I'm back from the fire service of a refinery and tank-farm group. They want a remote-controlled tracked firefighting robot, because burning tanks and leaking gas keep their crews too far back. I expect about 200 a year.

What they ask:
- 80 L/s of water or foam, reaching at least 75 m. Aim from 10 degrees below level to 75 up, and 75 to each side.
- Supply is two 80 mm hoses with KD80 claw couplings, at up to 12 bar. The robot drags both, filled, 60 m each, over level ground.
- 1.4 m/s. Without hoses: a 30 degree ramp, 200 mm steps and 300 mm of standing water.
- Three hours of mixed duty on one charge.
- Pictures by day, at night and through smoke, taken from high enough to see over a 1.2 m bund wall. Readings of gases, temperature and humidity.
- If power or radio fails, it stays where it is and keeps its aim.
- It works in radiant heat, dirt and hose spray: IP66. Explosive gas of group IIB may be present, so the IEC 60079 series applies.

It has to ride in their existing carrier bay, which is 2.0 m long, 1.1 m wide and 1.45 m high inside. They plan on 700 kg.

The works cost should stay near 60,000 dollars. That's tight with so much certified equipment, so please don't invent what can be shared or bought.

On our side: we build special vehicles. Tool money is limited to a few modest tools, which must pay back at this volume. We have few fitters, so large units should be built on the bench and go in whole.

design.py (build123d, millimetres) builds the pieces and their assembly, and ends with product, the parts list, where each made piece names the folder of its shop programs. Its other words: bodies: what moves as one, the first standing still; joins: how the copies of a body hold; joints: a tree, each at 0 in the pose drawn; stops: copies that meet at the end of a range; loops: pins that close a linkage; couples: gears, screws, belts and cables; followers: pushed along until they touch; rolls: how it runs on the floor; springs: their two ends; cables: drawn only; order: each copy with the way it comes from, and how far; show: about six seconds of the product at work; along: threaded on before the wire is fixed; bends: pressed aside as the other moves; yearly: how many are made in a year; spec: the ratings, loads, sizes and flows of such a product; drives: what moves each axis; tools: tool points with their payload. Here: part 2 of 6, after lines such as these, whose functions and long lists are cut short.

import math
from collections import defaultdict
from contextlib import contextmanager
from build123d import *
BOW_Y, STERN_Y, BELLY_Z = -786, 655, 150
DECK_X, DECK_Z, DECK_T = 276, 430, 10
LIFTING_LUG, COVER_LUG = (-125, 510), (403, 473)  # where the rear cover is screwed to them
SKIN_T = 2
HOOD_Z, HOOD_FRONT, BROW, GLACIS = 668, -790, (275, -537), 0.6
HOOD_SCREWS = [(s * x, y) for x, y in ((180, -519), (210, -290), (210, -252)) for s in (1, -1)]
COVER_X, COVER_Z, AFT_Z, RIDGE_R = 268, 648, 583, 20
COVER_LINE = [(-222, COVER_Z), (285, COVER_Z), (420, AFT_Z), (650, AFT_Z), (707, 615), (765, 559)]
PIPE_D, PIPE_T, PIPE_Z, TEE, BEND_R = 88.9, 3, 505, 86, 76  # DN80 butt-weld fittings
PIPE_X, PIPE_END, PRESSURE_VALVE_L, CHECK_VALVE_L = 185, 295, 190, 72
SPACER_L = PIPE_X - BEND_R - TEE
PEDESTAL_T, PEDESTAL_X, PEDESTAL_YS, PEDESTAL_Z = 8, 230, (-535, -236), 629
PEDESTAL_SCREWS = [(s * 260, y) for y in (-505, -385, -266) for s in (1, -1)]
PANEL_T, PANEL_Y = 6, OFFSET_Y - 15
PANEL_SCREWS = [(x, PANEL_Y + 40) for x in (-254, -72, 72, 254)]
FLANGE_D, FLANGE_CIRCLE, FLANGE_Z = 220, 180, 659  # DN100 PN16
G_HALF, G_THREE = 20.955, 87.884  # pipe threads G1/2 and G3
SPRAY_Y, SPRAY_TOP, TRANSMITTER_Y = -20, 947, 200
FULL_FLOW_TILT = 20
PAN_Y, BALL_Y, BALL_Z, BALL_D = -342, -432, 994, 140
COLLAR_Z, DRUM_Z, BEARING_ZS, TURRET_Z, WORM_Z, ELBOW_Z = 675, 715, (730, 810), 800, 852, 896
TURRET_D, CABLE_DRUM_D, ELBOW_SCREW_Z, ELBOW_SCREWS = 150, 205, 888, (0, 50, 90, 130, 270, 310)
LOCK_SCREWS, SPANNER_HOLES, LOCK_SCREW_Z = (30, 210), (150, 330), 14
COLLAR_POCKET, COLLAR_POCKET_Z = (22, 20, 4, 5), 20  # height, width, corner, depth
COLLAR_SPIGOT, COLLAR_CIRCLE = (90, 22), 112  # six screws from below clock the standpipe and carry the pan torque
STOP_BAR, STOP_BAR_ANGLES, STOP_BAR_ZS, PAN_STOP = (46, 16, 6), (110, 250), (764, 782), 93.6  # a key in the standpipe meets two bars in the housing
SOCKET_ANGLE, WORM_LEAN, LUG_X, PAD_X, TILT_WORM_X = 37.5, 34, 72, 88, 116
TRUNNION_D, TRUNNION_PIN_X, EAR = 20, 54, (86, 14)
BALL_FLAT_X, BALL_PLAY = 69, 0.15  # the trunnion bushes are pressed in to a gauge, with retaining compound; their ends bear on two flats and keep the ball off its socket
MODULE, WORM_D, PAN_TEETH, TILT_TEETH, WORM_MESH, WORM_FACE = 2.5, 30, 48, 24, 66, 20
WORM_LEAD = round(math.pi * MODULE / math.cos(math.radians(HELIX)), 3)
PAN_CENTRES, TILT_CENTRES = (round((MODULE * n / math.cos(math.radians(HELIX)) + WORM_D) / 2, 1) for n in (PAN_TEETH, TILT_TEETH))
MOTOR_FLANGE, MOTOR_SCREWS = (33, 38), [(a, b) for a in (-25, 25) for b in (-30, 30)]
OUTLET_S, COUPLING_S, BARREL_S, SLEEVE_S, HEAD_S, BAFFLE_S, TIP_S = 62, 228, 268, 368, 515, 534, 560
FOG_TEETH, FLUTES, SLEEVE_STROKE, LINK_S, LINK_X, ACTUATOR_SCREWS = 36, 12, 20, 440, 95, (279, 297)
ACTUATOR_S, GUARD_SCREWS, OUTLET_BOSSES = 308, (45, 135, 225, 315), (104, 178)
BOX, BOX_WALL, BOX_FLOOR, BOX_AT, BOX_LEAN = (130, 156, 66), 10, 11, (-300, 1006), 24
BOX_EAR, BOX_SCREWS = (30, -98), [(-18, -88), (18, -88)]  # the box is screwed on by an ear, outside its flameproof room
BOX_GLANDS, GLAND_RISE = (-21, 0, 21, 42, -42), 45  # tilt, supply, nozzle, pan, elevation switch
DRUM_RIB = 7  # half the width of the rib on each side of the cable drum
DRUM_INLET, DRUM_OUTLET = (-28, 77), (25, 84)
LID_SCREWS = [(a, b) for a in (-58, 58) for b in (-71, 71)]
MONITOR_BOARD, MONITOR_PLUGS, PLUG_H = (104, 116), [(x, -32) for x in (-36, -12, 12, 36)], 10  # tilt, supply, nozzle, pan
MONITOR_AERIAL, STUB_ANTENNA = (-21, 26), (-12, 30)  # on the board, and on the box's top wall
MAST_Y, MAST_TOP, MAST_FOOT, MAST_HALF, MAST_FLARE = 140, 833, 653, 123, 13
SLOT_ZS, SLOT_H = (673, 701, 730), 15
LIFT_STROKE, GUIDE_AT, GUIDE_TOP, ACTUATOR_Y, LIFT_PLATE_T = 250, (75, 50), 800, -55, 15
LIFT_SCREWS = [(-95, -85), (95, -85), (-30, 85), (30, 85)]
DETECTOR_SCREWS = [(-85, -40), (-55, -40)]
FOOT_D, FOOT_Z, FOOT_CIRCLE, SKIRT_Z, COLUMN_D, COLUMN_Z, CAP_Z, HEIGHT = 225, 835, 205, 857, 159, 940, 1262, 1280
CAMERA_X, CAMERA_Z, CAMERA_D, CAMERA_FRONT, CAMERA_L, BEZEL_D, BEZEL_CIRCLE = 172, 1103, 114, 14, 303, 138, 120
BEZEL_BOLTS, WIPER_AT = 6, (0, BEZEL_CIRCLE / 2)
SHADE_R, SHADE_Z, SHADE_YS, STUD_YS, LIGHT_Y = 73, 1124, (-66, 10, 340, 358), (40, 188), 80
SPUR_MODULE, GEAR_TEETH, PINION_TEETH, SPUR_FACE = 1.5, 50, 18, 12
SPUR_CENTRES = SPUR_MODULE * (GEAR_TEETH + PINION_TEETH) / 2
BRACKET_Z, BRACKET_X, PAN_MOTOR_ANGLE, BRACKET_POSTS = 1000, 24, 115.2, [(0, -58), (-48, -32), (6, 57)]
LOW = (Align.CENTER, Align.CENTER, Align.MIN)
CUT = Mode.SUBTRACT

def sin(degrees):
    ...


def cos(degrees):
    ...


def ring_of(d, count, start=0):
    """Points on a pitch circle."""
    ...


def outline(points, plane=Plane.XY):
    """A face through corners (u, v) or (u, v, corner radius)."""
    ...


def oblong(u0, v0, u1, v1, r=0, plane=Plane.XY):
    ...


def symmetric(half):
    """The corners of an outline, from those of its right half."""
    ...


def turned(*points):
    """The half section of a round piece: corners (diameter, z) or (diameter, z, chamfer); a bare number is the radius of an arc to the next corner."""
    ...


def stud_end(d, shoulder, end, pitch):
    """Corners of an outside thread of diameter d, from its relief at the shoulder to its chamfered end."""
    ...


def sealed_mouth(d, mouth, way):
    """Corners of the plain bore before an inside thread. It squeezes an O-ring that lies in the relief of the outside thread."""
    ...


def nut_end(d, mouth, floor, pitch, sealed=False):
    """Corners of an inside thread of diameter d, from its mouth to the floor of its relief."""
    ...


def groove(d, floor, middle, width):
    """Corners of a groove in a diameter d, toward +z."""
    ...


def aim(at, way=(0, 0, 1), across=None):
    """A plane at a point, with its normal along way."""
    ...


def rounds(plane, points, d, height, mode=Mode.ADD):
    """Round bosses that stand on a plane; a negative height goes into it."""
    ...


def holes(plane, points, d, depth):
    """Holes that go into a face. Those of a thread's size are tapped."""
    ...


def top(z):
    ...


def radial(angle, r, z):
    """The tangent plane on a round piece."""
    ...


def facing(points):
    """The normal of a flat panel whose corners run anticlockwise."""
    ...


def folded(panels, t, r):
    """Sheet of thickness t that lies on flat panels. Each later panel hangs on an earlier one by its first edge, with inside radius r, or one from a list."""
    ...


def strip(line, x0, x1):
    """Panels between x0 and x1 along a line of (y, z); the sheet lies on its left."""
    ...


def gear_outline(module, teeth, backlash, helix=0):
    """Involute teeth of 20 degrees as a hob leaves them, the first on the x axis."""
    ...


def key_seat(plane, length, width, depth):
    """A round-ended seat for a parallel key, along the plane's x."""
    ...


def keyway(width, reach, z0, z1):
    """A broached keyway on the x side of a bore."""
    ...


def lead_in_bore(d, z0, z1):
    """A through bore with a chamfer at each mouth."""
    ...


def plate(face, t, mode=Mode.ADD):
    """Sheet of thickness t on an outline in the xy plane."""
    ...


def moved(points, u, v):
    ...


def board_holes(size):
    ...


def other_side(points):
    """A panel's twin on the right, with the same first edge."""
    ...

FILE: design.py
def make_cover_side():
    with BuildPart() as p:
        plate(outline([(COVER_LINE[0][0], DECK_Z), (STERN_Y - 6, DECK_Z), COVER_LINE[-1], (*COVER_LINE[-2], RIDGE_R), *COVER_LINE[-3::-1]]), SKIN_T)
        holes(top(SKIN_T), [LIFTING_LUG, COVER_LUG], 9, SKIN_T)
    return p.part


# ======================================================================= waterway
PIPE_START, PEDESTAL_TOP = PAN_Y + BEND_R, PEDESTAL_Z + PEDESTAL_T
PIPE_CREST = PIPE_Z + PIPE_D / 2


def make_feed_pipe():
    with BuildPart() as p:
        Cylinder(PIPE_D / 2, PIPE_END - PIPE_START, align=LOW)
        holes(top(PIPE_END - PIPE_START), [(0, 0)], PIPE_D - 2 * PIPE_T, PIPE_END - PIPE_START)
        holes(radial(0, PIPE_D / 2, -PIPE_START), [(SPRAY_Y, 0), (TRANSMITTER_Y, 0)], 22, 10)
    return p.part


def make_pipe_spacer():
    with BuildPart() as p:
        Cylinder(PIPE_D / 2, SPACER_L, align=LOW)
        holes(top(SPACER_L), [(0, 0)], PIPE_D - 2 * PIPE_T, SPACER_L)
    return p.part


def make_spray_boss():
    with BuildPart() as p:
        revolve(turned((14, -4), (21.8, -4, 0.5), (21.8, 0), (32, 0), (32, 26, 1), (G_HALF, 26, 0.5), (G_HALF, 4), (14, 4)))
    return p.part


def make_riser_flange():
    ring, end = PEDESTAL_TOP - PIPE_Z - TEE, FLANGE_Z - 1.7 - PIPE_Z - TEE
    with BuildPart() as p:
        revolve(turned((PIPE_D - 2 * PIPE_T, 0), (PIPE_D, 0, 1), (PIPE_D, 8), (110, ring - 8), (110, ring), (FLANGE_D, ring, 1), (FLANGE_D, end, 1), (PIPE_D - 2 * PIPE_T, end, 1)))
        holes(top(end), ring_of(FLANGE_CIRCLE, 8, 22.5), 16, end - ring)
    return p.part


def make_flange_gasket():
    with BuildPart() as p:
        Cylinder(FLANGE_D / 2 - 1, 2, align=LOW)
        holes(top(2), [(0, 0)], 84, 2)
        holes(top(2), ring_of(FLANGE_CIRCLE, 8, 22.5), 17, 2)
    return p.part


def make_pedestal():
    x, (y0, y1), foot = PEDESTAL_X, PEDESTAL_YS, DECK_X - 3
    roof = [(-x, y0, PEDESTAL_Z), (x, y0, PEDESTAL_Z), (x, y1, PEDESTAL_Z), (-x, y1, PEDESTAL_Z)]
    leg = [(x, y1, PEDESTAL_Z), (x, y0, PEDESTAL_Z), (x, y0, DECK_Z), (x, y1, DECK_Z)]
    sole = [(x, y1, DECK_Z), (x, y0, DECK_Z), (foot, y0, DECK_Z), (foot, y1, DECK_Z)]
    with BuildPart() as p:
        add(folded([roof, leg, other_side(leg), sole, other_side(sole)], PEDESTAL_T, 10))
        holes(top(PEDESTAL_TOP), [(0, PAN_Y)], 110.5, PEDESTAL_T)
        holes(top(PEDESTAL_TOP), HOOD_SCREWS, 12.3, PEDESTAL_T)
        holes(top(DECK_Z + PEDESTAL_T), PEDESTAL_SCREWS, 11, PEDESTAL_T)
    return p.part


def make_hood_post():
    length = HOOD_Z - PEDESTAL_TOP
    with BuildPart() as p:
        revolve(turned((0, -5), (12, -5, 0.5), (12, 0), (20, 0), (20, length, 0.5), (0, length)))
        holes(top(length), [(0, 0)], 6, 15)
    return p.part


def make_rear_panel():
    face = aim((0, PANEL_Y + PANEL_T, 0), (0, 1, 0), (-1, 0, 0))
    with BuildPart() as p:
        add(folded(strip([(PANEL_Y, AFT_Z - 18), (PANEL_Y, DECK_Z), (PANEL_Y + 61, DECK_Z)], 2 - COVER_X, COVER_X - 2), PANEL_T, 12))
        holes(face, [(PIPE_X, PIPE_Z), (-PIPE_X, PIPE_Z)], PIPE_D + 0.2, PANEL_T)
        extrude(oblong(-90, PIPE_Z, 90, AFT_Z, 12, face), -PANEL_T, mode=CUT)  # the cover's leads pass here
        holes(top(DECK_Z + PANEL_T), PANEL_SCREWS, 11, PANEL_T)
    return p.part


VALVE_Z = PIPE_CREST + 26
SPRAY_FOOT, SPRAY_HEAD_Z = VALVE_Z + 46, 883


def make_spray_pipe():
    length = SPRAY_HEAD_Z - SPRAY_FOOT
    with BuildPart() as p:
        revolve(turned((10, -14), *stud_end(G_HALF, 0, -14, 1.814)[::-1], (24, 0), (24, length), *stud_end(G_HALF, length, length + 14, 1.814), (10, length + 14)))
    return p.part


SPRAY_HEAD_L, FAN_SLOT, FAN_WEB = SPRAY_TOP - SPRAY_HEAD_Z, 0.5, 2.5  # a slot that is sawn half way to the axis of the bore throws a flat fan of 120 degrees
# Each fan: forward (-1) or aft (1), its rise in degrees, its height on the axis. Forward they wet monitor, control box and nozzle actuator; the brow, from which
# the water sheets down over lamps, bow and the tracks' front; and the hood's top. Aft, the cameras at every height of the lift; and mast and cover
FANS = [(-1, 8, 51), (-1, -27, 47), (-1, -48, 43), (1, 55, 49), (1, -30, 38)]
FAN_PLANES = [aim((0, way * FAN_WEB, z + FAN_WEB * sin(up) / cos(up)), (0, -way * sin(up), cos(up)), (0, way * cos(up), sin(up))) for way, up, z in FANS]


def spray_head_blank():
    with BuildPart() as p:
        revolve(turned((G_HALF, 0, 0.5), (26, 0, 0.5), (26, 40), (20, 46), (20, 55), (30, 55), (30, SPRAY_HEAD_L, 1), (0, SPRAY_HEAD_L), (0, 58), (10, 58), (10, 22), (G_HALF, 22)))
    return p.part


def make_spray_head():
    with BuildPart() as p:
        add(spray_head_blank())
        for plane in FAN_PLANES:
            extrude(oblong(0, -20, 30, 20, plane=plane), FAN_SLOT, mode=CUT)
    return p.part


# ======================================================================= monitor
COLLAR_SCREWS, COLLAR_POCKETS = ring_of(COLLAR_CIRCLE, 6, 15), [radial(angle, 65, COLLAR_POCKET_Z) for angle in range(0, 360, 90)]


def make_monitor_flange():
    ring, (d, length) = COLLAR_Z - FLANGE_Z, COLLAR_SPIGOT
    with BuildPart() as p:
        revolve(turned((82, 0, 1), (FLANGE_D, 0, 1), (FLANGE_D, ring, 2), (d - 0.1, ring), (d - 0.1, ring + length, 1), (68, ring + length)))
        holes(top(ring), ring_of(FLANGE_CIRCLE, 8, 22.5), 18, ring)
        holes(top(ring), COLLAR_SCREWS, 9, ring)
        rounds(Plane.XY, COLLAR_SCREWS, 14.5, 8.5, CUT)
    return p.part


LOWER_BEARING, UPPER_BEARING = (90, 115, 13), (90, 125, 18)  # 61818, and 61918, which takes the water's thrust
PAN_SPACER_Z, PAN_WHEEL_Z, PAN_NUT_Z = BEARING_ZS[0] + LOWER_BEARING[2], BEARING_ZS[1] + UPPER_BEARING[2], WORM_Z + WORM_FACE / 2
PAN_SPACER_L = BEARING_ZS[1] - PAN_SPACER_Z
# The upper O-ring holds the water. What passes it leaves by a groove between the two and a hollow screw of the elbow, so the lower one keeps the gears dry.
PAN_SEAL_ZS, WEEP_ANGLE, WEEP_D = (883.5, 893.5), 50, 2.5
STANDPIPE_KEY = radial(0, 45, PAN_WHEEL_Z + 17 - COLLAR_Z), 25, 8, 4
STOP_KEY, SPACER_WINDOW = (radial(0, 45, PAN_SPACER_Z + PAN_SPACER_L / 2 - COLLAR_Z), 50, 12, 4), (radial(0, 48, PAN_SPACER_L / 2), 51, 12.4, 5)


def make_standpipe():
    drum, seat, nut, low, high, weep, end = (z - COLLAR_Z for z in (DRUM_Z, BEARING_ZS[0], PAN_NUT_Z - 0.5, *PAN_SEAL_ZS, ELBOW_SCREW_Z, ELBOW_Z + 4))
    d, floor = COLLAR_SPIGOT[0], COLLAR_SPIGOT[1] + 0.2
    with BuildPart() as p:
        revolve(turned((84, floor + 1.4), (84, floor), (d, floor), (d, 0, 0.5), (130, 0, 1), (130, drum, 1), (98, drum), (98, seat, 1), (90, seat), (90, nut, 0.5), *stud_end(85, nut, nut + 17, 2),
                       (79.7, nut + 17), *groove(79.7, 74.4, low, 4.4), *groove(79.7, 77.7, weep, 2), *groove(79.7, 74.4, high, 4.4), (79.7, end, 1.5), (68, end), (68, floor + 1.4)))
        key_seat(*STANDPIPE_KEY)
        key_seat(*STOP_KEY)
        rounds(Plane.XY, COLLAR_SCREWS, 8, 22, CUT)
        holes(top(drum), ring_of(116, 4, 45), 5, 13)
        for angles, d, depth in ((SPANNER_HOLES, 9, 4), (LOCK_SCREWS, 8, 22)):
            for angle in angles:
                holes(radial(angle, 65, LOCK_SCREW_Z), [(0, 0)], d, depth)
        height, width, corner, depth = COLLAR_POCKET
        for face in COLLAR_POCKETS:
            extrude(oblong(-height / 2, -width / 2, height / 2, width / 2, corner, face), -depth, mode=CUT)
    return p.part


def make_bearing_spacer():
    """The nut clamps the worm wheel and both inner rings through it, past the balls. The stop key stands out through its window."""
    with BuildPart() as p:
        revolve(turned((90.3, 0, 0.5), (96, 0, 0.3), (96, PAN_SPACER_L, 0.3), (90.3, PAN_SPACER_L, 0.5)))
        key_seat(*SPACER_WINDOW)
    return p.part


def make_cable_drum():
    height, d = TURRET_Z - 10 - DRUM_Z, CABLE_DRUM_D
    with BuildPart() as p:
        revolve(turned((99, 0), (d - 4, 0, 2), (d, height - 14), (d + 8, height - 14, 1), (d + 8, height - 6, 1), (d + 2, height - 6), (d + 2, height), (d - 7, height), (d - 11, 5), (99, 5)))
        for s in (1, -1):
            plate(oblong(s * (d / 2 - 4), -s * DRUM_RIB, s * (d / 2 + 3), s * DRUM_RIB, 2), height - 13)
        rounds(aim((-d / 2 - 2, 22, 12), (0, -1, 0)), [(0, 0)], 16, 34)
        rounds(aim((-d / 2 - 2, 16, 12), (0, -1, 0)), [(0, 0)], 8.2, 40, CUT)
        holes(top(5), ring_of(116, 4, 45), 5.5, 5)
        holes(top(5), [DRUM_INLET], 22, 5)
    return p.part


GUARD_ROD_L, UPPER_ROD = 190, aim((66, -83, 13), (cos(47), sin(47), 0), (0, 0, 1))


def make_drum_lid():
    with BuildPart() as p:
        revolve(turned((131, 0), (CABLE_DRUM_D + 2, 0), (CABLE_DRUM_D + 2, 4, 1.5), (152, 9), (131, 9)))
        extrude(oblong(-13, -8, 8, 8, 3, UPPER_ROD.offset(-6)), 34)
        rounds(UPPER_ROD, [(0, 0)], 8.2, 40, CUT)
        holes(top(9), ring_of(140, 3, 90), 4.5, 9)
        rounds(Plane.XY, [DRUM_OUTLET], 22, 16)
        holes(top(16), [DRUM_OUTLET], 14, 16)
    return p.part


def make_guard_rod():
    with BuildPart() as p:
        Cylinder(4, GUARD_ROD_L, align=LOW)
    return p.part


PAN_WORM = Plane((-PAN_CENTRES, -WORM_MESH, WORM_Z - TURRET_Z), x_dir=(1, 0, 0), z_dir=(0, 1, 0))  # the motor's face, on the pan housing
TILT_WORM = Plane((TILT_CENTRES, -WORM_MESH, TILT_WORM_X - PAD_X), x_dir=(-1, 0, 0), z_dir=(0, 1, 0))  # the same on the tilt housing
BARREL_D, BARREL_L = 54, 118
MOTOR_SPIGOT, WORM_SHIM_T = 3, 0.5  # the shim under the motor's spigot is peeled until the worm has 0.06 to 0.11 of end play
WORM_BEARING_Z = MOTOR_SPIGOT + WORM_SHIM_T
WORM_BORES = (42, WORM_BEARING_Z + 12.8), (38, 100), (32, 111), (22, BARREL_L)  # diameter and depth


def motor_face(plane, turn):
    return Plane(plane.origin, x_dir=-plane.y_dir if turn else plane.x_dir, z_dir=plane.z_dir)


def motor_flange(plane):
    return oblong(-MOTOR_FLANGE[0], -MOTOR_FLANGE[1], *MOTOR_FLANGE, 7, plane)


def worm_barrel(plane, turn, stock):
    """The cast barrel round a worm, with its motor flange."""
    rounds(plane, [(0, 0)], BARREL_D, BARREL_L)
    extrude(motor_flange(motor_face(plane, turn).offset(-stock)), 10 + stock)


def worm_bores(plane, turn):
    """Seats for 7004 and 7002, which take the thrust one way each, the room of the worm, and the motor's threads."""
    for d, depth in WORM_BORES:
        rounds(plane, [(0, 0)], d, depth, CUT)
    rounds(motor_face(plane, turn), MOTOR_SCREWS, 5, 16, CUT)


PAN_FOOT, PAN_UPPER, PAN_TOP = (z - TURRET_Z for z in (*BEARING_ZS, ELBOW_Z))
LOWER_SEAT, UPPER_SEAT, PAN_WAIST, PAN_PLAY = LOWER_BEARING[1] - 0.02, UPPER_BEARING[1] - 0.02, 110, 0.15  # the shoulders leave the outer rings end play
PAN_BORE = [(132, PAN_TOP), (130, PAN_TOP - 1), (130, PAN_WHEEL_Z - TURRET_Z), (UPPER_SEAT, PAN_WHEEL_Z - TURRET_Z), (UPPER_SEAT, PAN_UPPER - PAN_PLAY), (118, PAN_UPPER - PAN_PLAY), (118, PAN_UPPER - 2),
            (PAN_WAIST, PAN_UPPER - 2), (PAN_WAIST, PAN_SPACER_Z - TURRET_Z), (LOWER_SEAT, PAN_SPACER_Z - TURRET_Z), (LOWER_SEAT, PAN_FOOT)]
PAN_NIPPLE = radial(250, TURRET_D / 2, WORM_Z - TURRET_Z)
DRAIN_BOSS, DRAIN_BOSS_D = radial(0, TURRET_D / 2 + 4, PAN_WHEEL_Z - TURRET_Z + 4), 32  # condensate and old grease leave by the plug in it
HOUSING_PAD = (21, -12, 45, 12)  # the flat pad over that boss


def pan_housing_body(stock=0):
    """The casting without its core, with stock on the faces that are machined."""
    with BuildPart() as p:
        revolve(turned((0, PAN_FOOT - stock), (130, PAN_FOOT - stock), (130, 0), (TURRET_D, 0), (TURRET_D, PAN_TOP + stock), (0, PAN_TOP + stock)))
        worm_barrel(PAN_WORM, False, stock)
        extrude(oblong(13, -MOTOR_FLANGE[1], MOTOR_FLANGE[0], MOTOR_FLANGE[1], 7, PAN_WORM), 32)  # web behind the flange
        rounds(DRAIN_BOSS, [(0, 0)], DRAIN_BOSS_D, -8)
        extrude(oblong(*HOUSING_PAD, 4, DRAIN_BOSS.offset(-2)), -6)
    return p.part


def make_pan_housing():
    with BuildPart() as p:
        add(pan_housing_body())
        revolve(turned((0, PAN_TOP), *PAN_BORE, (0, PAN_FOOT)), mode=CUT)
        worm_bores(PAN_WORM, False)
        for angle in ELBOW_SCREWS:
            holes(radial(angle, TURRET_D / 2, ELBOW_SCREW_Z - TURRET_Z), [(0, 0)], 6.6, 12)
        rounds(Plane.XY, ring_of(140, 3, 90), 4, 13, CUT)
        for angle in STOP_BAR_ANGLES:
            holes(radial(angle, 65, -TURRET_Z), [(z, 0) for z in STOP_BAR_ZS], 8.5, 14)
        holes(PAN_NIPPLE, [(0, 0)], 6, 12)
        holes(DRAIN_BOSS, [(0, 0)], 6, 16)
    return p.part


def make_stop_bar():
    (length, width, t), pitch = STOP_BAR, STOP_BAR_ZS[1] - STOP_BAR_ZS[0]
    with BuildPart() as p:
        Box(length, width, t, align=LOW)
        holes(top(t), ring_of(pitch, 2), 8, t)
    return p.part


BALL = Vector(0, BALL_Y - PAN_Y, BALL_Z - ELBOW_Z)  # on the elbow
SOCKET = aim(BALL, (0, -cos(SOCKET_ANGLE), sin(SOCKET_ANGLE)))
TILT_PAD = Plane(BALL + (PAD_X, 0, 0), x_dir=(0, cos(WORM_LEAN), -sin(WORM_LEAN)), z_dir=(1, 0, 0))
BOX_PAD = aim((0, BOX_AT[0] - PAN_Y, BOX_AT[1] - ELBOW_Z), (0, cos(BOX_LEAN), sin(BOX_LEAN)), (-1, 0, 0))
SOCKET_RIM, SOCKET_KNEE, SPIGOT_L = -6, BALL.Y / cos(SOCKET_ANGLE), 16  # the ball's neck meets the rim 1.5 degrees past each end of the tilt
SEAL_GROOVE, SOCKET_THROAT, SPIGOT_D, SWIVEL_BORE = (144, -19, -12.5), (132, -21), 129.94, (86, 6)  # diameters, and where they end
SOCKET_LAND = BALL_D + 0.6  # a sphere, so that the gap on both sides of the seal is 0.3
EAR_SCREWS = [(EAR[0], -EAR[1]), (EAR[0], EAR[1])]
BETWEEN_LUGS = oblong(-LUG_X, -60, LUG_X, 60, plane=SOCKET.offset(SOCKET_RIM))


def elbow_body(stock=0):
    """The casting without its cores, with stock on the faces that are machined."""
    with BuildPart() as p:
        revolve(turned((0, -SPIGOT_L - stock), (SPIGOT_D + 2 * stock, -SPIGOT_L - stock), (SPIGOT_D + 2 * stock, -stock), (TURRET_D, -stock), (TURRET_D, 8, 2), (134, 8), -70, (104, 44), 56, (20, 78), (0, 78)))
        revolve(SOCKET * turned((0, SOCKET_KNEE + 8), (90, SOCKET_KNEE + 8), (150, -56), 20, (156, -45), (156, SOCKET_RIM), (0, SOCKET_RIM)), Axis(BALL, SOCKET.z_dir))
        with BuildSketch(TILT_PAD.offset(stock)) as pad:
            with Locations((EAR[0] / 2 - 6, 0)):
                RectangleRounded(EAR[0] + 36, 48, 23.9)
            with Locations((EAR[0] - 8, 0)):
                RectangleRounded(40, 48, 8)
        extrude(pad.sketch, -PAD_X - stock)
        with BuildSketch(TILT_PAD.offset(-PAD_X)) as lug:
            with Locations((12, 0)):
                SlotOverall(72, 48)
        extrude(lug.sketch, -PAD_X)
        extrude(BETWEEN_LUGS, 60, mode=CUT)
        extrude(oblong(-BOX_EAR[0], BOX_EAR[1], BOX_EAR[0], -40, 5, BOX_PAD), -45)
    return p.part


def socket_core(past=0):
    """The room behind the ball, as cast."""
    section = turned((0, SOCKET_KNEE + 12), (82, SOCKET_KNEE + 12), (139, -55), (145, -45), (145, -26), SOCKET_THROAT, (SOCKET_THROAT[0], SOCKET_RIM + past), (0, SOCKET_RIM + past))
    return Solid.revolve(SOCKET * section, 360, Axis(BALL, SOCKET.z_dir))


def swivel_core(past=0):
    """The way up from the standpipe, as cast."""
    return Solid.revolve(turned((0, -SPIGOT_L - past), (72, -SPIGOT_L - past), (72, 40), (40, 58), (0, 58)), 360, Axis.Z)


def make_elbow(weep=True):
    d, low, high = SEAL_GROOVE
    with BuildPart() as p:
        add(elbow_body())
        add(socket_core(), mode=CUT)
        add(swivel_core(), mode=CUT)
        with Locations(SOCKET):
            Sphere(SOCKET_LAND / 2, mode=CUT)
        rounds(SOCKET.offset(low), [(0, 0)], d, high - low, CUT)
        revolve(turned((0, -SPIGOT_L), (SWIVEL_BORE[0] + 3, -SPIGOT_L), (SWIVEL_BORE[0], 1.5 - SPIGOT_L), SWIVEL_BORE, (0, SWIVEL_BORE[1])), mode=CUT)
        holes(TILT_PAD, [(0, 0)], TRUNNION_D + 3, 2 * PAD_X)
        holes(TILT_PAD, EAR_SCREWS, 8, 24)
        holes(BOX_PAD, BOX_SCREWS, 6, 18)
        for angle in ELBOW_SCREWS:
            holes(radial(angle, 65, ELBOW_SCREW_Z - ELBOW_Z), [(0, 0)], 6, 16)
        if weep:
            holes(radial(WEEP_ANGLE, 65, ELBOW_SCREW_Z - ELBOW_Z), [(0, 0)], WEEP_D, 24)
    return p.part


def make_seal_sleeve():
    """Pressed into the elbow with retaining compound; the pan seals run on it. Its groove meets the elbow's weep hole however it is turned."""
    d, length, weep = SWIVEL_BORE[0] + 0.08, SPIGOT_L + SWIVEL_BORE[1], ELBOW_SCREW_Z - ELBOW_Z + SPIGOT_L
    with BuildPart() as p:
        revolve(turned((80, 0, 1.2), (d, 0, 0.3), *groove(d, 84, weep, 4), (d, length, 1), (80, length, 0.3)))
        holes(radial(0, d / 2, weep), [(0, 0)], WEEP_D, d)
    return p.part


TILT_FLOOR, TILT_DEPTH, TILT_D, TILT_ROOM, TILT_EAR = 12, 58, 82, 68, (EAR[0] + 13, 25, 10)
TILT_NIPPLE = radial(235, TILT_D / 2, TILT_WORM.origin.Z)
CAM_R, CAM_LIFT, CAM_RAMP, CAM_T, CAM_Z, SWITCH_ANGLE, SWITCH_L = 22, 2, 12, 10, 39.8, 100, 20
TILT_SWITCH = radial(SWITCH_ANGLE, TILT_D / 2, 44.5)


def tilt_housing_body(stock=0):
    """The casting without its core, with stock on the faces that are machined."""
    with BuildPart() as p:
        rounds(top(-stock), [(0, 0)], TILT_D, TILT_DEPTH + 2 * stock)
        plate(oblong(0, -TILT_EAR[1], *TILT_EAR[:2], 8, top(-stock)), TILT_EAR[2] + stock)
        plate(oblong(TILT_CENTRES - BARREL_D / 2, -25, TILT_CENTRES + BARREL_D / 2, 25), TILT_WORM.origin.Z)
        worm_barrel(TILT_WORM, True, stock)
    return p.part


def make_tilt_housing():
    with BuildPart() as p:
        add(tilt_housing_body())
        holes(top(TILT_DEPTH), [(0, 0)], TILT_ROOM, TILT_DEPTH - TILT_FLOOR)
        holes(top(TILT_DEPTH), [(0, 0)], TRUNNION_D + 3, TILT_DEPTH)
        holes(top(TILT_EAR[2]), EAR_SCREWS, 9, TILT_EAR[2])
        worm_bores(TILT_WORM, True)
        holes(TILT_NIPPLE, [(0, 0)], 6, 10)
        holes(TILT_SWITCH, [(0, 0)], 8, 10)
    return p.part


def make_tilt_cover():
    with BuildPart() as p:
        revolve(turned((TRUNNION_D + 3, -8, 0.5), (TILT_ROOM + 0.09, -8, 1), (TILT_ROOM + 0.09, 0), (TILT_D - 6, 0), (TILT_D - 6, 1.5), (TILT_D, 1.5),  # levers go into this rebate
                       (TILT_D, 12, 2), (62, 12), (60, 11), (0, 11), (0, 8), (TRUNNION_D + 3, 8)))
    return p.part


WORM_SPAN, WORM_SOCKET = (WORM_MESH - 20, WORM_MESH + 20), (ring_of(10.1 / cos(30), 6), 3, 17)


WORM_SEATS = (20.01, 3, WORM_BEARING_Z + 12), (15, 102, 112), (12, 112, 182)  # diameter, from, to: the two bearings, then seal and handwheel


def worm_blank(stock=0):
    (start, end), edge = WORM_SPAN, 0.5 + stock / 2
    (near, a, b), (far, c, d), (stem, _, length) = ((seat + stock, *span) for seat, *span in WORM_SEATS)
    with BuildPart() as p:
        revolve(turned((0, 20), (10.1, 20), (10.1, a), (near, a, edge), (near, b), (26, b, 0.3), (26, 28), (22, 28), (22, start), (WORM_D + 2 * MODULE, start), (WORM_D + 2 * MODULE, end), (22, end), (22, c - 2),
                       (20, c - 1), (20, c), (far, c), (far, d, edge), (stem, d), (stem, length, edge), (0, length)))
    return p.part


WORM_ROOT, WORM_TIP_GAP = WORM_D - 2.5 * MODULE, 1.75


def make_worm():
    start, depth = WORM_MESH - 3 * WORM_LEAD, 2.25 * MODULE + 0.5
    flare = WORM_TIP_GAP / 2 + depth * math.tan(math.radians(20))
    gap = outline([(WORM_ROOT / 2, start - WORM_TIP_GAP / 2), (WORM_ROOT / 2 + depth, start - flare), (WORM_ROOT / 2 + depth, start + flare), (WORM_ROOT / 2, start + WORM_TIP_GAP / 2)], Plane.XZ)
    turn = Solid.sweep(gap, Wire([Edge.make_helix(WORM_LEAD, WORM_LEAD, WORM_D / 2, (0, 0, start))]), is_frenet=True)
    with BuildPart() as p:
        add(worm_blank())
        for k in range(-1, 7):
            add(turn.moved(Pos(0, 0, k * WORM_LEAD)), mode=CUT)
        extrude(outline(WORM_SOCKET[0], top(WORM_SOCKET[1])), WORM_SOCKET[2] - WORM_SOCKET[1], dir=(0, 0, 1), mode=CUT)  # takes the motor's hexagon
        holes(radial(0, 6, 174), [(0, 0)], 4, 12)
    return p.part


WORM_BACKLASH = 0.15

def tooth_gap(teeth, centres, u):
    """What the worm sweeps out of its wheel about the x axis, at u from the wheel's middle plane."""
    r, root = teeth * WORM_LEAD / math.tau, centres - math.sqrt((WORM_D / 2 + 1.25 * MODULE) ** 2 - u * u)

    def flank(at, way):
        def reach(turn):
            depth = centres - at * math.cos(turn)
            half = (WORM_LEAD - WORM_TIP_GAP + WORM_BACKLASH) / 2 - (math.hypot(depth, u) - WORM_ROOT / 2) * math.tan(math.radians(20))
            return turn + (half - at * math.sin(turn) + way * WORM_LEAD * math.atan2(u, depth) / math.tau) / r

        angle = way * max(reach(math.acos(root / at) * k / 40) for k in range(-40, 41))
        return Vector(at * math.cos(angle), at * math.sin(angle), u)

    sides = [[flank(root + (r + 1.45 * MODULE - root) * rise, way) for rise in (0, 0.08, 0.25, 0.5, 0.75, 1)] for way in (1, -1)]
    return Wire([*(Edge.make_spline(side, parameters=[0, 0.12, 0.29, 0.52, 0.76, 1]) for side in sides), *(Edge.make_line(sides[0][k], sides[1][k]) for k in (0, -1))])


def worm_wheel(teeth, centres, middle, bore, hub, length, key):
    """A throated wheel, which lies on its worm along a line, about the height middle of a hub with a keyway."""
    gap = Solid.make_loft([tooth_gap(teeth, centres, (WORM_FACE + 1) * k / 6) for k in range(-3, 4)])
    with BuildPart() as p:
        with Locations((0, 0, middle)):
            Cylinder(centres - WORM_D / 2 + 1.3 * MODULE, WORM_FACE)
            Torus(centres, WORM_D / 2 - MODULE, mode=CUT)
            with PolarLocations(0, teeth, 180 / teeth):
                add(gap, mode=CUT)
        Cylinder(hub / 2, length, align=LOW)
        lead_in_bore(bore, 0, length)
        keyway(*key, 0, length)
    return p.part


def make_pan_worm_wheel():
    with BuildPart() as p:
        add(worm_wheel(PAN_TEETH, PAN_CENTRES, WORM_Z - PAN_WHEEL_Z, 90.09, 102, PAN_NUT_Z - PAN_WHEEL_Z, (8, 48.2)))
        revolve(turned((99, 0), (104, 0), (104, 2), (99, 2)), mode=CUT)  # the hub bears on the inner ring alone
    return p.part


def make_tilt_worm_wheel():
    return worm_wheel(TILT_TEETH, TILT_CENTRES, TILT_WORM_X - PAD_X - TILT_FLOOR - 0.2, TRUNNION_D, 34, CAM_Z - TILT_FLOOR - 0.2, (6, 12.9))


BALL_BORE, BALL_NECK, BALL_FLOOR, PIN_FLOOR, TRUNNION_IN, SHIM_T = 68, 92, 24, 18, 42, 0.5
INLET_W, INLET_R, INLET_END_R = 50, 86, 12  # an oval whose edge stays behind the seal at both ends of the tilt
TRUNNION_PINS, PIN_FACE = [(TRUNNION_PIN_X, 0), (-TRUNNION_PIN_X, 0)], 35
TILT_KEY = 8 * 360 / TILT_TEETH - WORM_LEAN  # a tooth of the wheel points at the worm
TILT_SHAFT_KEY = radial(0, 10, TILT_WORM_X + 3), 36, 6, 3.5


def make_tilt_cam():
    """Keyed to the tilt shaft. Its lobe holds the elevation switch open from the lowest aim up to FULL_FLOW_TILT."""
    end = SWITCH_ANGLE - WORM_LEAN - TILT_KEY + FULL_FLOW_TILT - CAM_RAMP / 2
    start, high = end - 45, CAM_R + CAM_LIFT
    corners = ((CAM_R, start - CAM_RAMP), (high, start), (2 * high, (start + end) / 2), (high, end), (CAM_R, end + CAM_RAMP))
    with BuildPart() as p:
        with BuildSketch():
            add(outline([(0, 0), *[(r * cos(angle), r * sin(angle)) for r, angle in corners]]))
            Circle(high, mode=Mode.INTERSECT)
            Circle(CAM_R)
            Circle(TRUNNION_D / 2 + 0.1, mode=CUT)
        extrude(amount=CAM_T)
        keyway(6.2, 13, 0, CAM_T)
    return p.part


def ball_blank():
    r = BALL_D / 2
    neck, back, shoulder = math.sqrt(r * r - BALL_NECK**2 / 4), math.sqrt(r * r - 20**2), OUTLET_S - SHIM_T
    with BuildPart() as p:
        revolve(turned((0, -back), (40, -back), r, (BALL_D, 0), r, (BALL_NECK, neck), (BALL_NECK, shoulder), *stud_end(BALL_THREAD, shoulder, OUTLET_S + 20, 2), (BALL_BORE, OUTLET_S + 20), (BALL_BORE, -45), (0, -45)))
    return p.part


def ball_inlet(inset=0):
    with BuildSketch() as oval:
        with Locations((0, INLET_R - INLET_W / 2)):
            Circle(INLET_R - inset)
        with Locations((0, INLET_W / 2 - INLET_R)):
            Circle(INLET_R - inset, mode=Mode.INTERSECT)
        if inset < INLET_END_R:
            fillet(oval.vertices(), INLET_END_R - inset)
    return oval.face()


def make_ball():
    r = BALL_D / 2
    with BuildPart() as p:
        add(ball_blank())
        plate(top(-r) * ball_inlet(), r - BALL_FLOOR, CUT)
        for angle in (0, 180):
            split(bisect_by=radial(angle, BALL_FLAT_X, 0), keep=Keep.BOTTOM)
            holes(radial(angle, r, 0), [(0, 0)], TRUNNION_D, r - TRUNNION_IN + 1)
        holes(top(r), TRUNNION_PINS, 8, r + PIN_FLOOR)
        holes(top(r), TRUNNION_PINS, 12, r - PIN_FACE)
    return p.part


def trunnion(end, keyed):
    d = TRUNNION_D - 0.04
    with BuildPart() as p:
        revolve(turned((0, TRUNNION_IN), (d, TRUNNION_IN, 1), (d, end, 1), (0, end)) if keyed else turned((0, TRUNNION_IN), (d, TRUNNION_IN, 1), (d, end), (32, end), (32, end + 5, 2), (0, end + 5)))
        holes(radial(-TILT_KEY * keyed, 10, TRUNNION_PIN_X), [(0, 0)], 8, 20)
        if keyed:
            key_seat(*TILT_SHAFT_KEY)
    return p.part


def make_tilt_shaft():
    return trunnion(PAD_X + TILT_DEPTH + 6, True)


def make_trunnion():
    return trunnion(PAD_X + 0.3, False)


OUTLET_END, GUARD_SEAT, BALL_THREAD, NOZZLE_THREAD = COUPLING_S + 16, (124, 12), 88, 76
NOZZLE_BORE, STEM_D = 66, 14


def outlet_body(stock=0):
    """The casting, with stock on the faces that are turned."""
    s = OUTLET_S
    with BuildPart() as p:
        revolve(turned((BALL_BORE, s - stock), (GUARD_SEAT[0] + 2 * stock, s - stock), (GUARD_SEAT[0] + 2 * stock, s + GUARD_SEAT[1] - stock), (132, s + GUARD_SEAT[1] - stock), (132, s + 16), (118, s + 20), -420, (82, s + 135), (80, COUPLING_S + stock),
                       (NOZZLE_THREAD + 2 * stock, COUPLING_S + stock), (NOZZLE_THREAD + 2 * stock, OUTLET_END + stock), (NOZZLE_BORE, OUTLET_END + stock)))
        for way in (1, -1):
            extrude(outline([(way * 38, s + 18), (way * 60, s + 18), (way * 51, s + 130, 20), (way * 38, COUPLING_S - 4)], Plane.XZ), 6, both=True)  # ribs
            for station in OUTLET_BOSSES:
                rounds(radial(90 - 90 * way, 38, station), [(0, 0)], 20, 24 - (station - s) / 14)
    return p.part


def make_outlet():
    s = OUTLET_S
    with BuildPart() as p:
        add(outlet_body())
        revolve(turned((0, s), (BALL_THREAD + 1.2, s), (BALL_THREAD + 0.2, s + 0.5), *nut_end(BALL_THREAD, s, s + 25, 2, True)[1:], (0, s + 25)), mode=CUT)
        revolve(turned(*[q[:2] for q in stud_end(NOZZLE_THREAD, COUPLING_S, OUTLET_END, 2)[:3]], (90, COUPLING_S + 4), (90, COUPLING_S)), mode=CUT)
        revolve(turned((NOZZLE_THREAD - 3, OUTLET_END), (NOZZLE_THREAD, OUTLET_END - 1.5), (NOZZLE_THREAD, OUTLET_END)), mode=CUT)
        for angle in GUARD_SCREWS:
            holes(radial(angle, 62, s + 6), [(0, 0)], 5, 13)
    return p.part


def make_ball_guard():
    s = OUTLET_S
    with BuildPart() as p:
        revolve(turned((162, s - 21), (168, s - 21), (168, s - 13, 1), (158, s - 11), 50, (138, s + 12), (124.1, s + 12, 0.5), (124.1, s - 2), (130, s - 6)))
        for angle in GUARD_SCREWS:
            holes(radial(angle, 80, s + 6), [(0, 0)], 5.5, 20)
            holes(radial(angle, 80, s + 6), [(0, 0)], 10, 11)
    return p.part


def make_nozzle_coupling():
    with BuildPart() as p:
        revolve(turned(*sealed_mouth(NOZZLE_THREAD, COUPLING_S, 1)[::-1], (93, COUPLING_S, 1.5), (93, BARREL_S - 0.3, 1.5), *sealed_mouth(NOZZLE_THREAD, BARREL_S - 0.3, -1)))
        for angle in (0, 180):
            holes(radial(angle, 46.5, COUPLING_S + 12), [(0, 0)], 9, 3)  # for a hook spanner
    return p.part


SPIDER_S, SPIDER_T, SLEEVE_SEAL_S, BARREL_FLAT = OUTLET_END, 10, HEAD_S - 30, 46
JET_D = 88  # the ring round the baffle passes 80 L/s at 0.7 MPa. The sleeve is sealed on this same bore, so the water doesn't push it
SLIDE_D, BAND_SS, BAND_W, BAND_GROOVE, BAND_T = JET_D - 0.5, (397, 515), 10, 84.9, 1.5  # the sleeve rides on two guide bands, clear of the barrel


def make_spider():
    with BuildPart() as p:
        with BuildSketch():
            Circle(36.5)
            Circle(NOZZLE_BORE / 2, mode=CUT)
            Circle(8)
            with PolarLocations(20, 3):
                Rectangle(28, 5)
            Circle(4.5, mode=CUT)
        extrude(amount=SPIDER_T)
    return p.part


def make_nozzle_barrel():
    start, end = SPIDER_S + SPIDER_T, BAFFLE_S - 9
    rear, front = (groove(SLIDE_D, BAND_GROOVE, s, BAND_W + 0.2) for s in BAND_SS)
    with BuildPart() as p:
        revolve(turned((NOZZLE_BORE, start), *stud_end(NOZZLE_THREAD, BARREL_S, start, 2)[::-1], (98, BARREL_S, 1), (98, BARREL_S + 47), (92, BARREL_S + 51), (92, SLEEVE_S), (SLIDE_D, SLEEVE_S),
                       *rear, *groove(SLIDE_D, JET_D - 5.8, SLEEVE_SEAL_S, 4.4), *front, (SLIDE_D, end, 1.5), (76, end), (NOZZLE_BORE, end - 10)))
        extrude(oblong(BARREL_FLAT, -30, 60, 30, plane=top(BARREL_S)), 55, mode=CUT)
        for s in ACTUATOR_SCREWS:
            holes(radial(0, BARREL_FLAT, s), [(0, 0)], 5, 11)
    return p.part


def make_baffle_stem():
    start = SPIDER_S + SPIDER_T
    with BuildPart() as p:
        revolve(turned((0, start), (STEM_D, start, 0.5), (STEM_D, BAFFLE_S, 0.5), (0, BAFFLE_S)))
        holes(top(BAFFLE_S), [(0, 0)], 8, 21)
        rounds(top(start), [(0, 0)], 8, 21, CUT)
    return p.part


def make_baffle():
    with BuildPart() as p:
        revolve(turned((STEM_D + 0.1, -6), (20, -6), (70, 4), (70, 10, 1), (36, 10), (34, 19, 1), (9, 19), (9, 0), (STEM_D + 0.1, 0)))
    return p.part


FLUTE_D, FLUTE_CIRCLE, FLUTE_S = 18, 144, HEAD_S - 48
LINK_SEAT, LINK_HOLE, LINK_EYE = 57, 12.7, (LINK_X - 6.5, LINK_X + 6.5)  # a spot face for the link spacer, its screw's hole, the faces of the rod's eye


def make_nozzle_sleeve():
    with BuildPart() as p:
        revolve(turned((JET_D, SLEEVE_S, 1.5), (104, SLEEVE_S, 2), (104, SLEEVE_S + 43), (116, SLEEVE_S + 47), (116, FLUTE_S - 12), (140, FLUTE_S - 4), (140, HEAD_S), *stud_end(110, HEAD_S, HEAD_S + 14, 2),
                       (JET_D + 0.6, HEAD_S + 14), (JET_D + 0.6, HEAD_S + 9), (JET_D, HEAD_S + 8)))
        holes(top(HEAD_S), ring_of(FLUTE_CIRCLE, FLUTES, 180 / FLUTES), FLUTE_D, HEAD_S - FLUTE_S)
        holes(radial(0, 58, LINK_S), [(0, 0)], 6, LINK_HOLE)
        holes(radial(0, 58, LINK_S), [(0, 0)], 17, 58 - LINK_SEAT)
    return p.part


TOOTH_GAP, TOOTH_H = 6, 12


def make_fog_head():
    floor = TIP_S - TOOTH_H
    with BuildPart() as p:
        revolve(turned(*nut_end(110, HEAD_S, HEAD_S + 15, 2)[::-1], (148, HEAD_S), (158, HEAD_S + 8), (158, TIP_S, 2), (130, TIP_S), (124, floor - 1), (JET_D, HEAD_S + 19), (JET_D, HEAD_S + 15)))
        with Locations((0, 0, floor)), PolarLocations(70, FOG_TEETH, 180 / FOG_TEETH):
            Box(30, TOOTH_GAP, TOOTH_H, align=LOW, mode=CUT)
    return p.part


def make_link_spacer():
    with BuildPart() as p:
        revolve(turned((6.6, 0), (16, 0, 0.5), (16, LINK_EYE[0] - LINK_SEAT, 0.5), (6.6, LINK_EYE[0] - LINK_SEAT)))
    return p.part


BOX_CORNER, BOX_ROOM = 6, (BOX[0] - 22, BOX[1] - 2 * BOX_WALL, 10, BOX_FLOOR)
BOX_LID_T, LID_SPIGOT, FLAME_GAP = 6, 15.5, 0.14  # the spigot's flame path is 12.5 long, to IEC 60079-1 for group IIB


def box_back():
    (w, h, _), (x, y) = BOX, BOX_EAR
    return outline(symmetric([(x, y, BOX_CORNER), (x, -h / 2, 10), (w / 2, -h / 2, BOX_CORNER), (w / 2, h / 2, BOX_CORNER)]))


def make_control_box():
    """Only threads of 1.5 pitch, 10 long, go through its walls; every other hole keeps 3 mm of metal."""
    (w, h, depth), (a, b, corner, floor) = BOX, BOX_ROOM
    with BuildPart() as p:
        plate(oblong(-w / 2, -h / 2, w / 2, h / 2, BOX_CORNER), depth)
        plate(box_back(), floor)
        extrude(oblong(-a / 2, -b / 2, a / 2, b / 2, corner, top(floor)), depth, mode=CUT)
        holes(top(depth), LID_SCREWS, 5, 16)
        holes(top(floor), BOX_SCREWS, 6.6, floor)
        holes(top(floor), board_holes(MONITOR_BOARD), 3, 6.5)
        holes(aim((0, -h / 2, GLAND_RISE), (0, -1, 0)), [(x, 0) for x in BOX_GLANDS], 12, BOX_WALL)
        holes(aim((STUB_ANTENNA[0], h / 2, STUB_ANTENNA[1]), (0, 1, 0)), [(0, 0)], 16, BOX_WALL)
    return p.part


def make_control_box_gasket():
    (w, h, _), (a, b, corner, _) = BOX, BOX_ROOM
    with BuildPart() as p:
        plate(oblong(-w / 2, -h / 2, w / 2, h / 2, BOX_CORNER), 3)
        plate(oblong(-a / 2, -b / 2, a / 2, b / 2, corner), 3, CUT)
        holes(top(3), LID_SCREWS, 5.5, 3)
    return p.part


def make_control_box_lid():
    a, b, corner = (BOX_ROOM[0] - FLAME_GAP) / 2, (BOX_ROOM[1] - FLAME_GAP) / 2, BOX_ROOM[2] - FLAME_GAP / 2
    with BuildPart() as p:
        plate(oblong(-a, -b, a, b, corner, top(-LID_SPIGOT)), LID_SPIGOT)
        chamfer(p.edges().group_by(Axis.Z)[0], 1)
        plate(oblong(-BOX[0] / 2, -BOX[1] / 2, BOX[0] / 2, BOX[1] / 2, BOX_CORNER), BOX_LID_T)
        holes(top(BOX_LID_T), LID_SCREWS, 5.5, BOX_LID_T)
    return p.part


def make_box_bracket():
    x = BOX[0] / 2 + 5
    web = symmetric([(*BOX_EAR, 0), (BOX_EAR[0], -70, 0), (x, -70, 0), (x, 10, 0)])
    wing = [(x, 10, 0), (x, -70, 0), (x, -70, 58), (x, -52, 58), (x, 10, 14)]
    with BuildPart() as p:
        add(folded([web, wing, other_side(wing)], 2, 2))
        holes(top(2), BOX_SCREWS, 6.6, 2)
        with BuildSketch(Plane.YZ) as window:
            with Locations((-54, 53)):
                SlotOverall(80, 14, rotation=90)
        extrude(window.sketch, x, both=True, mode=CUT)
    return p.part


# ======================================================================= lift and camera head
LIFT_BASE_Z, LIFT_PLATE_Z = DECK_Z + 10, MAST_TOP - LIFT_PLATE_T
GUIDES = [(s * GUIDE_AT[0], GUIDE_AT[1]) for s in (1, -1)]
ACTUATOR_FEET = [(-34, ACTUATOR_Y), (34, ACTUATOR_Y)]
ROD_L, ROD_SEAT, BUSH_SEAT, BRIDGE_Z, BRIDGE_T = 360, (28, 1), (32, 80), 625, 15
GUIDE_L = GUIDE_TOP - LIFT_BASE_Z


def make_lift_base():
    with BuildPart() as p:
        plate(oblong(-110, -100, 110, 100, 10), 10)
        holes(top(10), LIFT_SCREWS, 9, 10)
        holes(top(10), GUIDES, 36.3, 10)
        holes(top(10), ACTUATOR_FEET, 8, 10)
    return p.part


def make_guide_tube(bored=True):
    """The seats of both tubes are bored in one set-up after welding, square to the base."""
    d, depth = BUSH_SEAT
    seat = [(d, GUIDE_L, 0.5), (d, GUIDE_L - depth), (30, GUIDE_L - depth)] if bored else [(30, GUIDE_L)]
    with BuildPart() as p:
        revolve(turned((30, -8), (36, -8, 0.5), (36, 0), (40, 0), (40, GUIDE_L, 0.5), *seat))
        holes(radial(0, 20, 12), [(0, 0)], 4.5, 8)  # drain
    return p.part


def make_guide_bridge():
    """Ties the guide tubes together under their bushes, behind the cable's coil."""
    x, y = GUIDE_AT
    with BuildPart() as p:
        plate(outline(symmetric([(x - 30, y + 11, 6), (x - 30, y - 30, 20), (x + 30, y - 30, 20), (x + 30, y + 30, 20), (x - 24, y + 30, 6), (x - 32, y + 25, 6)])), BRIDGE_T)
        holes(top(BRIDGE_T), GUIDES, 40.3, BRIDGE_T)
    return p.part


def make_guide_rod():
    with BuildPart() as p:
        revolve(turned((0, 0), (25, 0, 1), (25, ROD_L, 0.5), (0, ROD_L)))
        holes(top(ROD_L), [(0, 0)], 8, 21)
    return p.part


def make_lift_plate():
    face, rods = top(LIFT_PLATE_T), GUIDES + [(0, ACTUATOR_Y)]
    with BuildPart() as p:
        plate(oblong(-110, -110, 110, 110, 15), LIFT_PLATE_T)
        holes(face, [(0, 0)], 30, LIFT_PLATE_T)
        holes(face, rods, 9, LIFT_PLATE_T)
        holes(face, rods, 15, 9)
        rounds(Plane.XY, GUIDES, *ROD_SEAT, CUT)
        holes(face, DETECTOR_SCREWS, 5.5, LIFT_PLATE_T)
        holes(face, DETECTOR_SCREWS, 10, 9)
        holes(face, ring_of(FOOT_CIRCLE, 4, 45), 8, LIFT_PLATE_T)
    return p.part


def make_detector_box():
    a, b, drop, gap = MAST_HALF, MAST_HALF + MAST_FLARE, MAST_FOOT - MAST_TOP, 0.2
    wall = [(a - gap, -a, 0), (gap - a, -a, 0), (gap - b, -b, drop), (b - gap, -b, drop)]
    walls = [[tuple(Vector(q).rotate(Axis.Z, angle)) for q in wall] for angle in (0, 90, 180, 270)]
    with BuildPart() as p:
        add(folded([[(-a, -a, 0), (a, -a, 0), (a, a, 0), (-a, a, 0)], *walls], SKIN_T, 4))
        holes(top(SKIN_T), ring_of(FOOT_CIRCLE, 4, 45), 9, SKIN_T)
        holes(top(SKIN_T), [(0, 0)], 80, SKIN_T)
        for panel in walls:
            face = Plane((Vector(panel[0]) + Vector(panel[1])) / 2, x_dir=Vector(panel[0]) - Vector(panel[1]), z_dir=facing(panel))
            for z in SLOT_ZS:
                half = a - 16 + MAST_FLARE * (z - MAST_TOP) / drop
                extrude(oblong(-half, z - MAST_TOP - SLOT_H / 2, half, z - MAST_TOP + SLOT_H / 2, 2, face), SKIN_T, mode=CUT)
            if panel is walls[0]:
                rounds(face, [(0, -46)], 16, SKIN_T, CUT)  # microphone port
    return p.part


SPINDLE_SEATS, GEAR_Z = (905, 945), 970
CIRCLIP_Z, SHAFT_GAP = GEAR_Z + SPUR_FACE, 0.2  # the circlip holds the head down; the gaps round spindle and cross shaft are flame paths
SPINDLE_TOP, SPINDLE_KEY = CIRCLIP_Z + 7, (radial(0, 25, GEAR_Z + 1 - SKIRT_Z), 16, 6, 3.5)
SPINDLE_SPIGOT, GLAND_THREAD, HUB_T, CAP_THREAD = 6, 18, 16, 22  # the cap's M154 x 2 has 8 full turns
PILLAR_L, MESH_SHIM_T = 40, 1


def make_camera_foot():
    h = SKIRT_Z - FOOT_Z
    with BuildPart() as p:
        revolve(turned((30, 0, 0.5), (FOOT_D, 0, 1), (FOOT_D, h, 1.5), (160.8, h), (160.8, h + 3, 0.5), (130, h + 3), (130, h), (30, h, 0.5)))
        holes(top(h), ring_of(FOOT_CIRCLE, 4, 45), 9, h)
        holes(top(h), ring_of(80, 4), 6, h)
    return p.part


def make_camera_base():
    h = COLUMN_Z + 15 - SKIRT_Z
    with BuildPart() as p:
        revolve(turned((161, 0, 0.5), (184, 0), (184, h - 11), (192, h - 11), (192, h, 1.5), (161, h, 0.5)))
        holes(radial(0, 92, 32), [(0, 0)], 20, 14)
        for angle in range(30, 360, 60):
            holes(radial(angle, 92, 6), [(0, 0)], 4, 14)  # drains
    return p.part


def make_spindle():
    """A barrier gland in its foot takes the mast cable into the flameproof room, to which its bore and the slip ring belong."""
    seat, clip, end = (z - SKIRT_Z for z in (SPINDLE_SEATS[0], CIRCLIP_Z, SPINDLE_TOP))
    foot, gland = -SPINDLE_SPIGOT, GLAND_THREAD - SPINDLE_SPIGOT
    with BuildPart() as p:
        revolve(turned((20, foot, 0.5), (29.95, foot, 0.5), (29.95, 0), (100, 0, 0.5), (100, 10, 1), (58, 10), (58, seat, 1), (50, seat),
                       (50, clip), (47, clip), (47, clip + 2.15), (50, clip + 2.15), (50, end, 0.5),  # groove to DIN 471
                       (24, end), (24, end - 50), (18.5, end - 50), (18.5, gland), (20, gland)))
        holes(top(10), ring_of(80, 4), 6.6, 10)
        holes(top(end), ring_of(37, 3, 60), 4, 13)
        key_seat(*SPINDLE_KEY)
    return p.part


def make_column_hub():
    low, high = (z - COLUMN_Z for z in SPINDLE_SEATS)
    seat = 79.98  # holds a 6010 tight
    with BuildPart() as p:
        revolve(turned((seat, low - 11, 0.5), (100, low - 11, 1), (100, 0), (152.4, 0, 1), (152.4, HUB_T, 0.2), (100, HUB_T), (100, high + 16, 1),
                       (seat, high + 16, 0.5), (seat, high), (72, high), (72, high - 2), (50 + SHAFT_GAP, high - 2, 0.5), (50 + SHAFT_GAP, low + 18, 0.5), (72, low + 18), (72, low + 16), (seat, low + 16)))
        holes(top(HUB_T), BRACKET_POSTS, 4, 11)
    return p.part


BOSS_HOLE, BOSS_BORE, BOSS_START, BOSS_SEAT, BOSS_END, BOSS_FLANGE = 60, 47, 60, 76, 96, (106, 6)


def make_column():
    h = CAP_Z - COLUMN_Z
    floor = h - CAP_THREAD - 5
    with BuildPart() as p:
        revolve(turned((152.5, 0, 0.5), (COLUMN_D, 0, 0.5), (COLUMN_D, h), *nut_end(154, h, floor, 2, True), (151, floor), (151, HUB_T), (152.5, HUB_T)))  # the hub stops on this shoulder
        holes(radial(0, 80, CAMERA_Z - COLUMN_Z), [(0, 0)], BOSS_HOLE, 160)
    return p.part


def make_column_cap():
    h = HEIGHT - CAP_Z
    with BuildPart() as p:
        revolve(turned((140, -CAP_THREAD), *stud_end(154, 0, -CAP_THREAD, 2)[::-1], (166, 0, 0.5), (166, h, 2), (0, h), (0, h - 6), (140, h - 6)))
    return p.part


def make_tilt_boss(seat=BOSS_BORE):
    with BuildPart() as p:
        revolve(turned((25 + SHAFT_GAP, BOSS_START, 0.5), (BOSS_HOLE - 0.2, BOSS_START, 1), (BOSS_HOLE - 0.2, COLUMN_D / 2), (70, COLUMN_D / 2), (70, BOSS_END, 1),
                       (seat, BOSS_END, 0.5), (seat, BOSS_SEAT), (41, BOSS_SEAT), (41, BOSS_SEAT - 2), (25 + SHAFT_GAP, BOSS_SEAT - 2, 0.5)))  # seat for a 6005 and its seal
    return p.part


def make_boss_flange():
    """It goes onto the boss once that is welded in, and covers the seam."""
    with BuildPart() as p:
        rounds(Plane.XY, [(0, 0)], *BOSS_FLANGE)
        holes(top(BOSS_FLANGE[1]), [(0, 0)], 70.3, BOSS_FLANGE[1])
    return p.part


def make_cross_shaft(d=25):
    with BuildPart() as p:
        revolve(turned((14, -120, 0.5), (d, -120, d / 2 - 11.5), (d, 120, d / 2 - 11.5), (14, 120, 0.5)))
        holes(radial(0, d / 2, -10), [(0, 0)], 11, 12)  # cable entry
    return p.part


def make_camera_hub():
    wall = CAMERA_X - CAMERA_D / 2
    with BuildPart() as p:
        revolve(turned((25.02, BOSS_SEAT + 12, 0.5), (30, BOSS_SEAT + 12, 0.5), (30, BOSS_END + 1), (40, BOSS_END + 1), (40, BOSS_END + 5), (56, BOSS_END + 5, 1), (56, wall), (39.8, wall), (39.8, wall + 7, 0.5), (25.02, wall + 7)))
        holes(radial(0, 28, BOSS_END + 12), [(0, 0)], 6, 20)
    return p.part


SPUR_BACKLASH = 0.1


def spur_gear(teeth, bore, hub, hub_l, cut=True):
    """Teeth from z = 0 up, the hub below; or its turned blank."""
    with BuildPart() as p:
        plate(gear_outline(SPUR_MODULE, teeth, SPUR_BACKLASH) if cut else Face(Wire.make_circle(SPUR_MODULE * (teeth / 2 + 1))), SPUR_FACE)
        rounds(Plane.XY, [(0, 0)], hub, -hub_l)
        lead_in_bore(bore, -hub_l, SPUR_FACE)
    return p.part


# teeth, bore, hub, its length
PAN_GEAR, TILT_GEAR, PINION = (GEAR_TEETH, 50.08, 60, GEAR_Z - SPINDLE_SEATS[1] - 16), (GEAR_TEETH, 25.02, 44, 14), (PINION_TEETH, 8.02, 20, 10)
PAN_GEAR_KEY = 6, 27.7


def make_pan_gear():
    with BuildPart() as p:
        add(spur_gear(*PAN_GEAR))
        keyway(*PAN_GEAR_KEY, -PAN_GEAR[3], SPUR_FACE)
    return p.part


def make_tilt_gear():
    with BuildPart() as p:
        add(spur_gear(*TILT_GEAR))
        holes(radial(0, 22, -7), [(0, 0)], 6, 14)
    return p.part


def make_pinion():
    with BuildPart() as p:
        add(spur_gear(*PINION))
        holes(radial(0, 10, -5), [(0, 0)], 4, 8)
    return p.part


PAN_MOTOR = (SPUR_CENTRES * cos(PAN_MOTOR_ANGLE), SPUR_CENTRES * sin(PAN_MOTOR_ANGLE))
TILT_MOTOR_Z, SMALL_MOTOR_SCREWS = CAMERA_Z - SPUR_CENTRES - BRACKET_Z, ring_of(28, 4, 45)


def make_motor_bracket():
    x, high = BRACKET_X, TILT_MOTOR_Z + 22
    floor = [(x, -66, 0), (-30, -66, 0), (-57, -40, 0), (-57, 42, 0), (-30, 66, 0), (x, 66, 0)]
    wall = [(x, -66, 0), (x, 66, 0), (x, 66, 16), (x, 22, high), (x, -22, high), (x, -66, 16)]
    face = aim((x + 3, 0, TILT_MOTOR_Z), (1, 0, 0))
    with BuildPart() as p:
        add(folded([floor, wall], 3, 4))
        holes(Plane.XY, BRACKET_POSTS, 4.5, 3)
        holes(Plane.XY, [PAN_MOTOR], 12.2, 3)
        plate(top(-3) * (Face(Wire.make_circle(6.1)) - oblong(5.1, -7, 7, 7)), 3, CUT)
        holes(Plane.XY, moved(SMALL_MOTOR_SCREWS, *PAN_MOTOR), 3.4, 3)
        holes(face, [(0, 0)], 12.2, 3)
        holes(face, SMALL_MOTOR_SCREWS, 3.4, 3)
    return p.part


CAP_SCREW_ANGLES, LIGHT_STATION = range(30, 360, 60), LIGHT_Y - CAMERA_FRONT
CAMERA_SEAT, CAP_SEAL = CAMERA_D - 5, -12.5  # the tube's ends are bored for window ring and cap
CAP_SPIGOT, CAP_GAP = 40, 0.1  # 25 mm of unbroken flame path lie inside of seal and screws, to IEC 60079-1 for group IIB over 2 L
ENTRIES, ENTRY_COLLAR, ENTRY_L = [radial(angle, CAMERA_D / 2, LIGHT_STATION) for angle in (90, 270)], 2, 10  # for the lamp and the wiper's gland


def camera_tube(hub_angle, light):
    """Its axis runs rearward, and its y is down."""
    with BuildPart() as p:
        revolve(turned((CAMERA_SEAT, 0), (CAMERA_D, 0), (CAMERA_D, CAMERA_L), (CAMERA_SEAT, CAMERA_L, 0.5), (CAMERA_SEAT, CAMERA_L - CAP_SPIGOT - 1), (CAMERA_D - 6, CAMERA_L - CAP_SPIGOT - 1), (CAMERA_D - 6, 7), (CAMERA_SEAT, 7)))
        holes(radial(hub_angle, CAMERA_D / 2, MAST_Y - CAMERA_FRONT), [(0, 0)], 40, 12)
        for angle in CAP_SCREW_ANGLES:
            holes(radial(angle, CAMERA_D / 2, CAMERA_L - 8), [(0, 0)], 4.5, 5)
        if light:
            for entry in ENTRIES:
                holes(entry, [(0, 0)], 20, 6)
    return p.part


def make_thermal_housing():
    return camera_tube(180, False)


def make_zoom_housing():
    return camera_tube(0, True)


def make_entry_boss(bore=12):
    foot = ENTRY_COLLAR - ENTRY_L
    with BuildPart() as p:
        revolve(turned((bore, foot), (19.8, foot, 0.5), (19.8, 0), (24, 0), (24, ENTRY_COLLAR, 0.5), (bore, ENTRY_COLLAR)))
    return p.part


BEZEL_SCREWS = ring_of(BEZEL_CIRCLE, BEZEL_BOLTS)


def make_window_ring():
    with BuildPart() as p:
        revolve(turned((80, -6), (CAMERA_SEAT - 0.2, -6, 0.5), (CAMERA_SEAT - 0.2, 0), (BEZEL_D, 0, 1), (BEZEL_D, 12), (92, 12, 0.3), (92, 5.8), (80, 5.8)))
        holes(top(12), [*BEZEL_SCREWS, WIPER_AT], 5, 12)
    return p.part
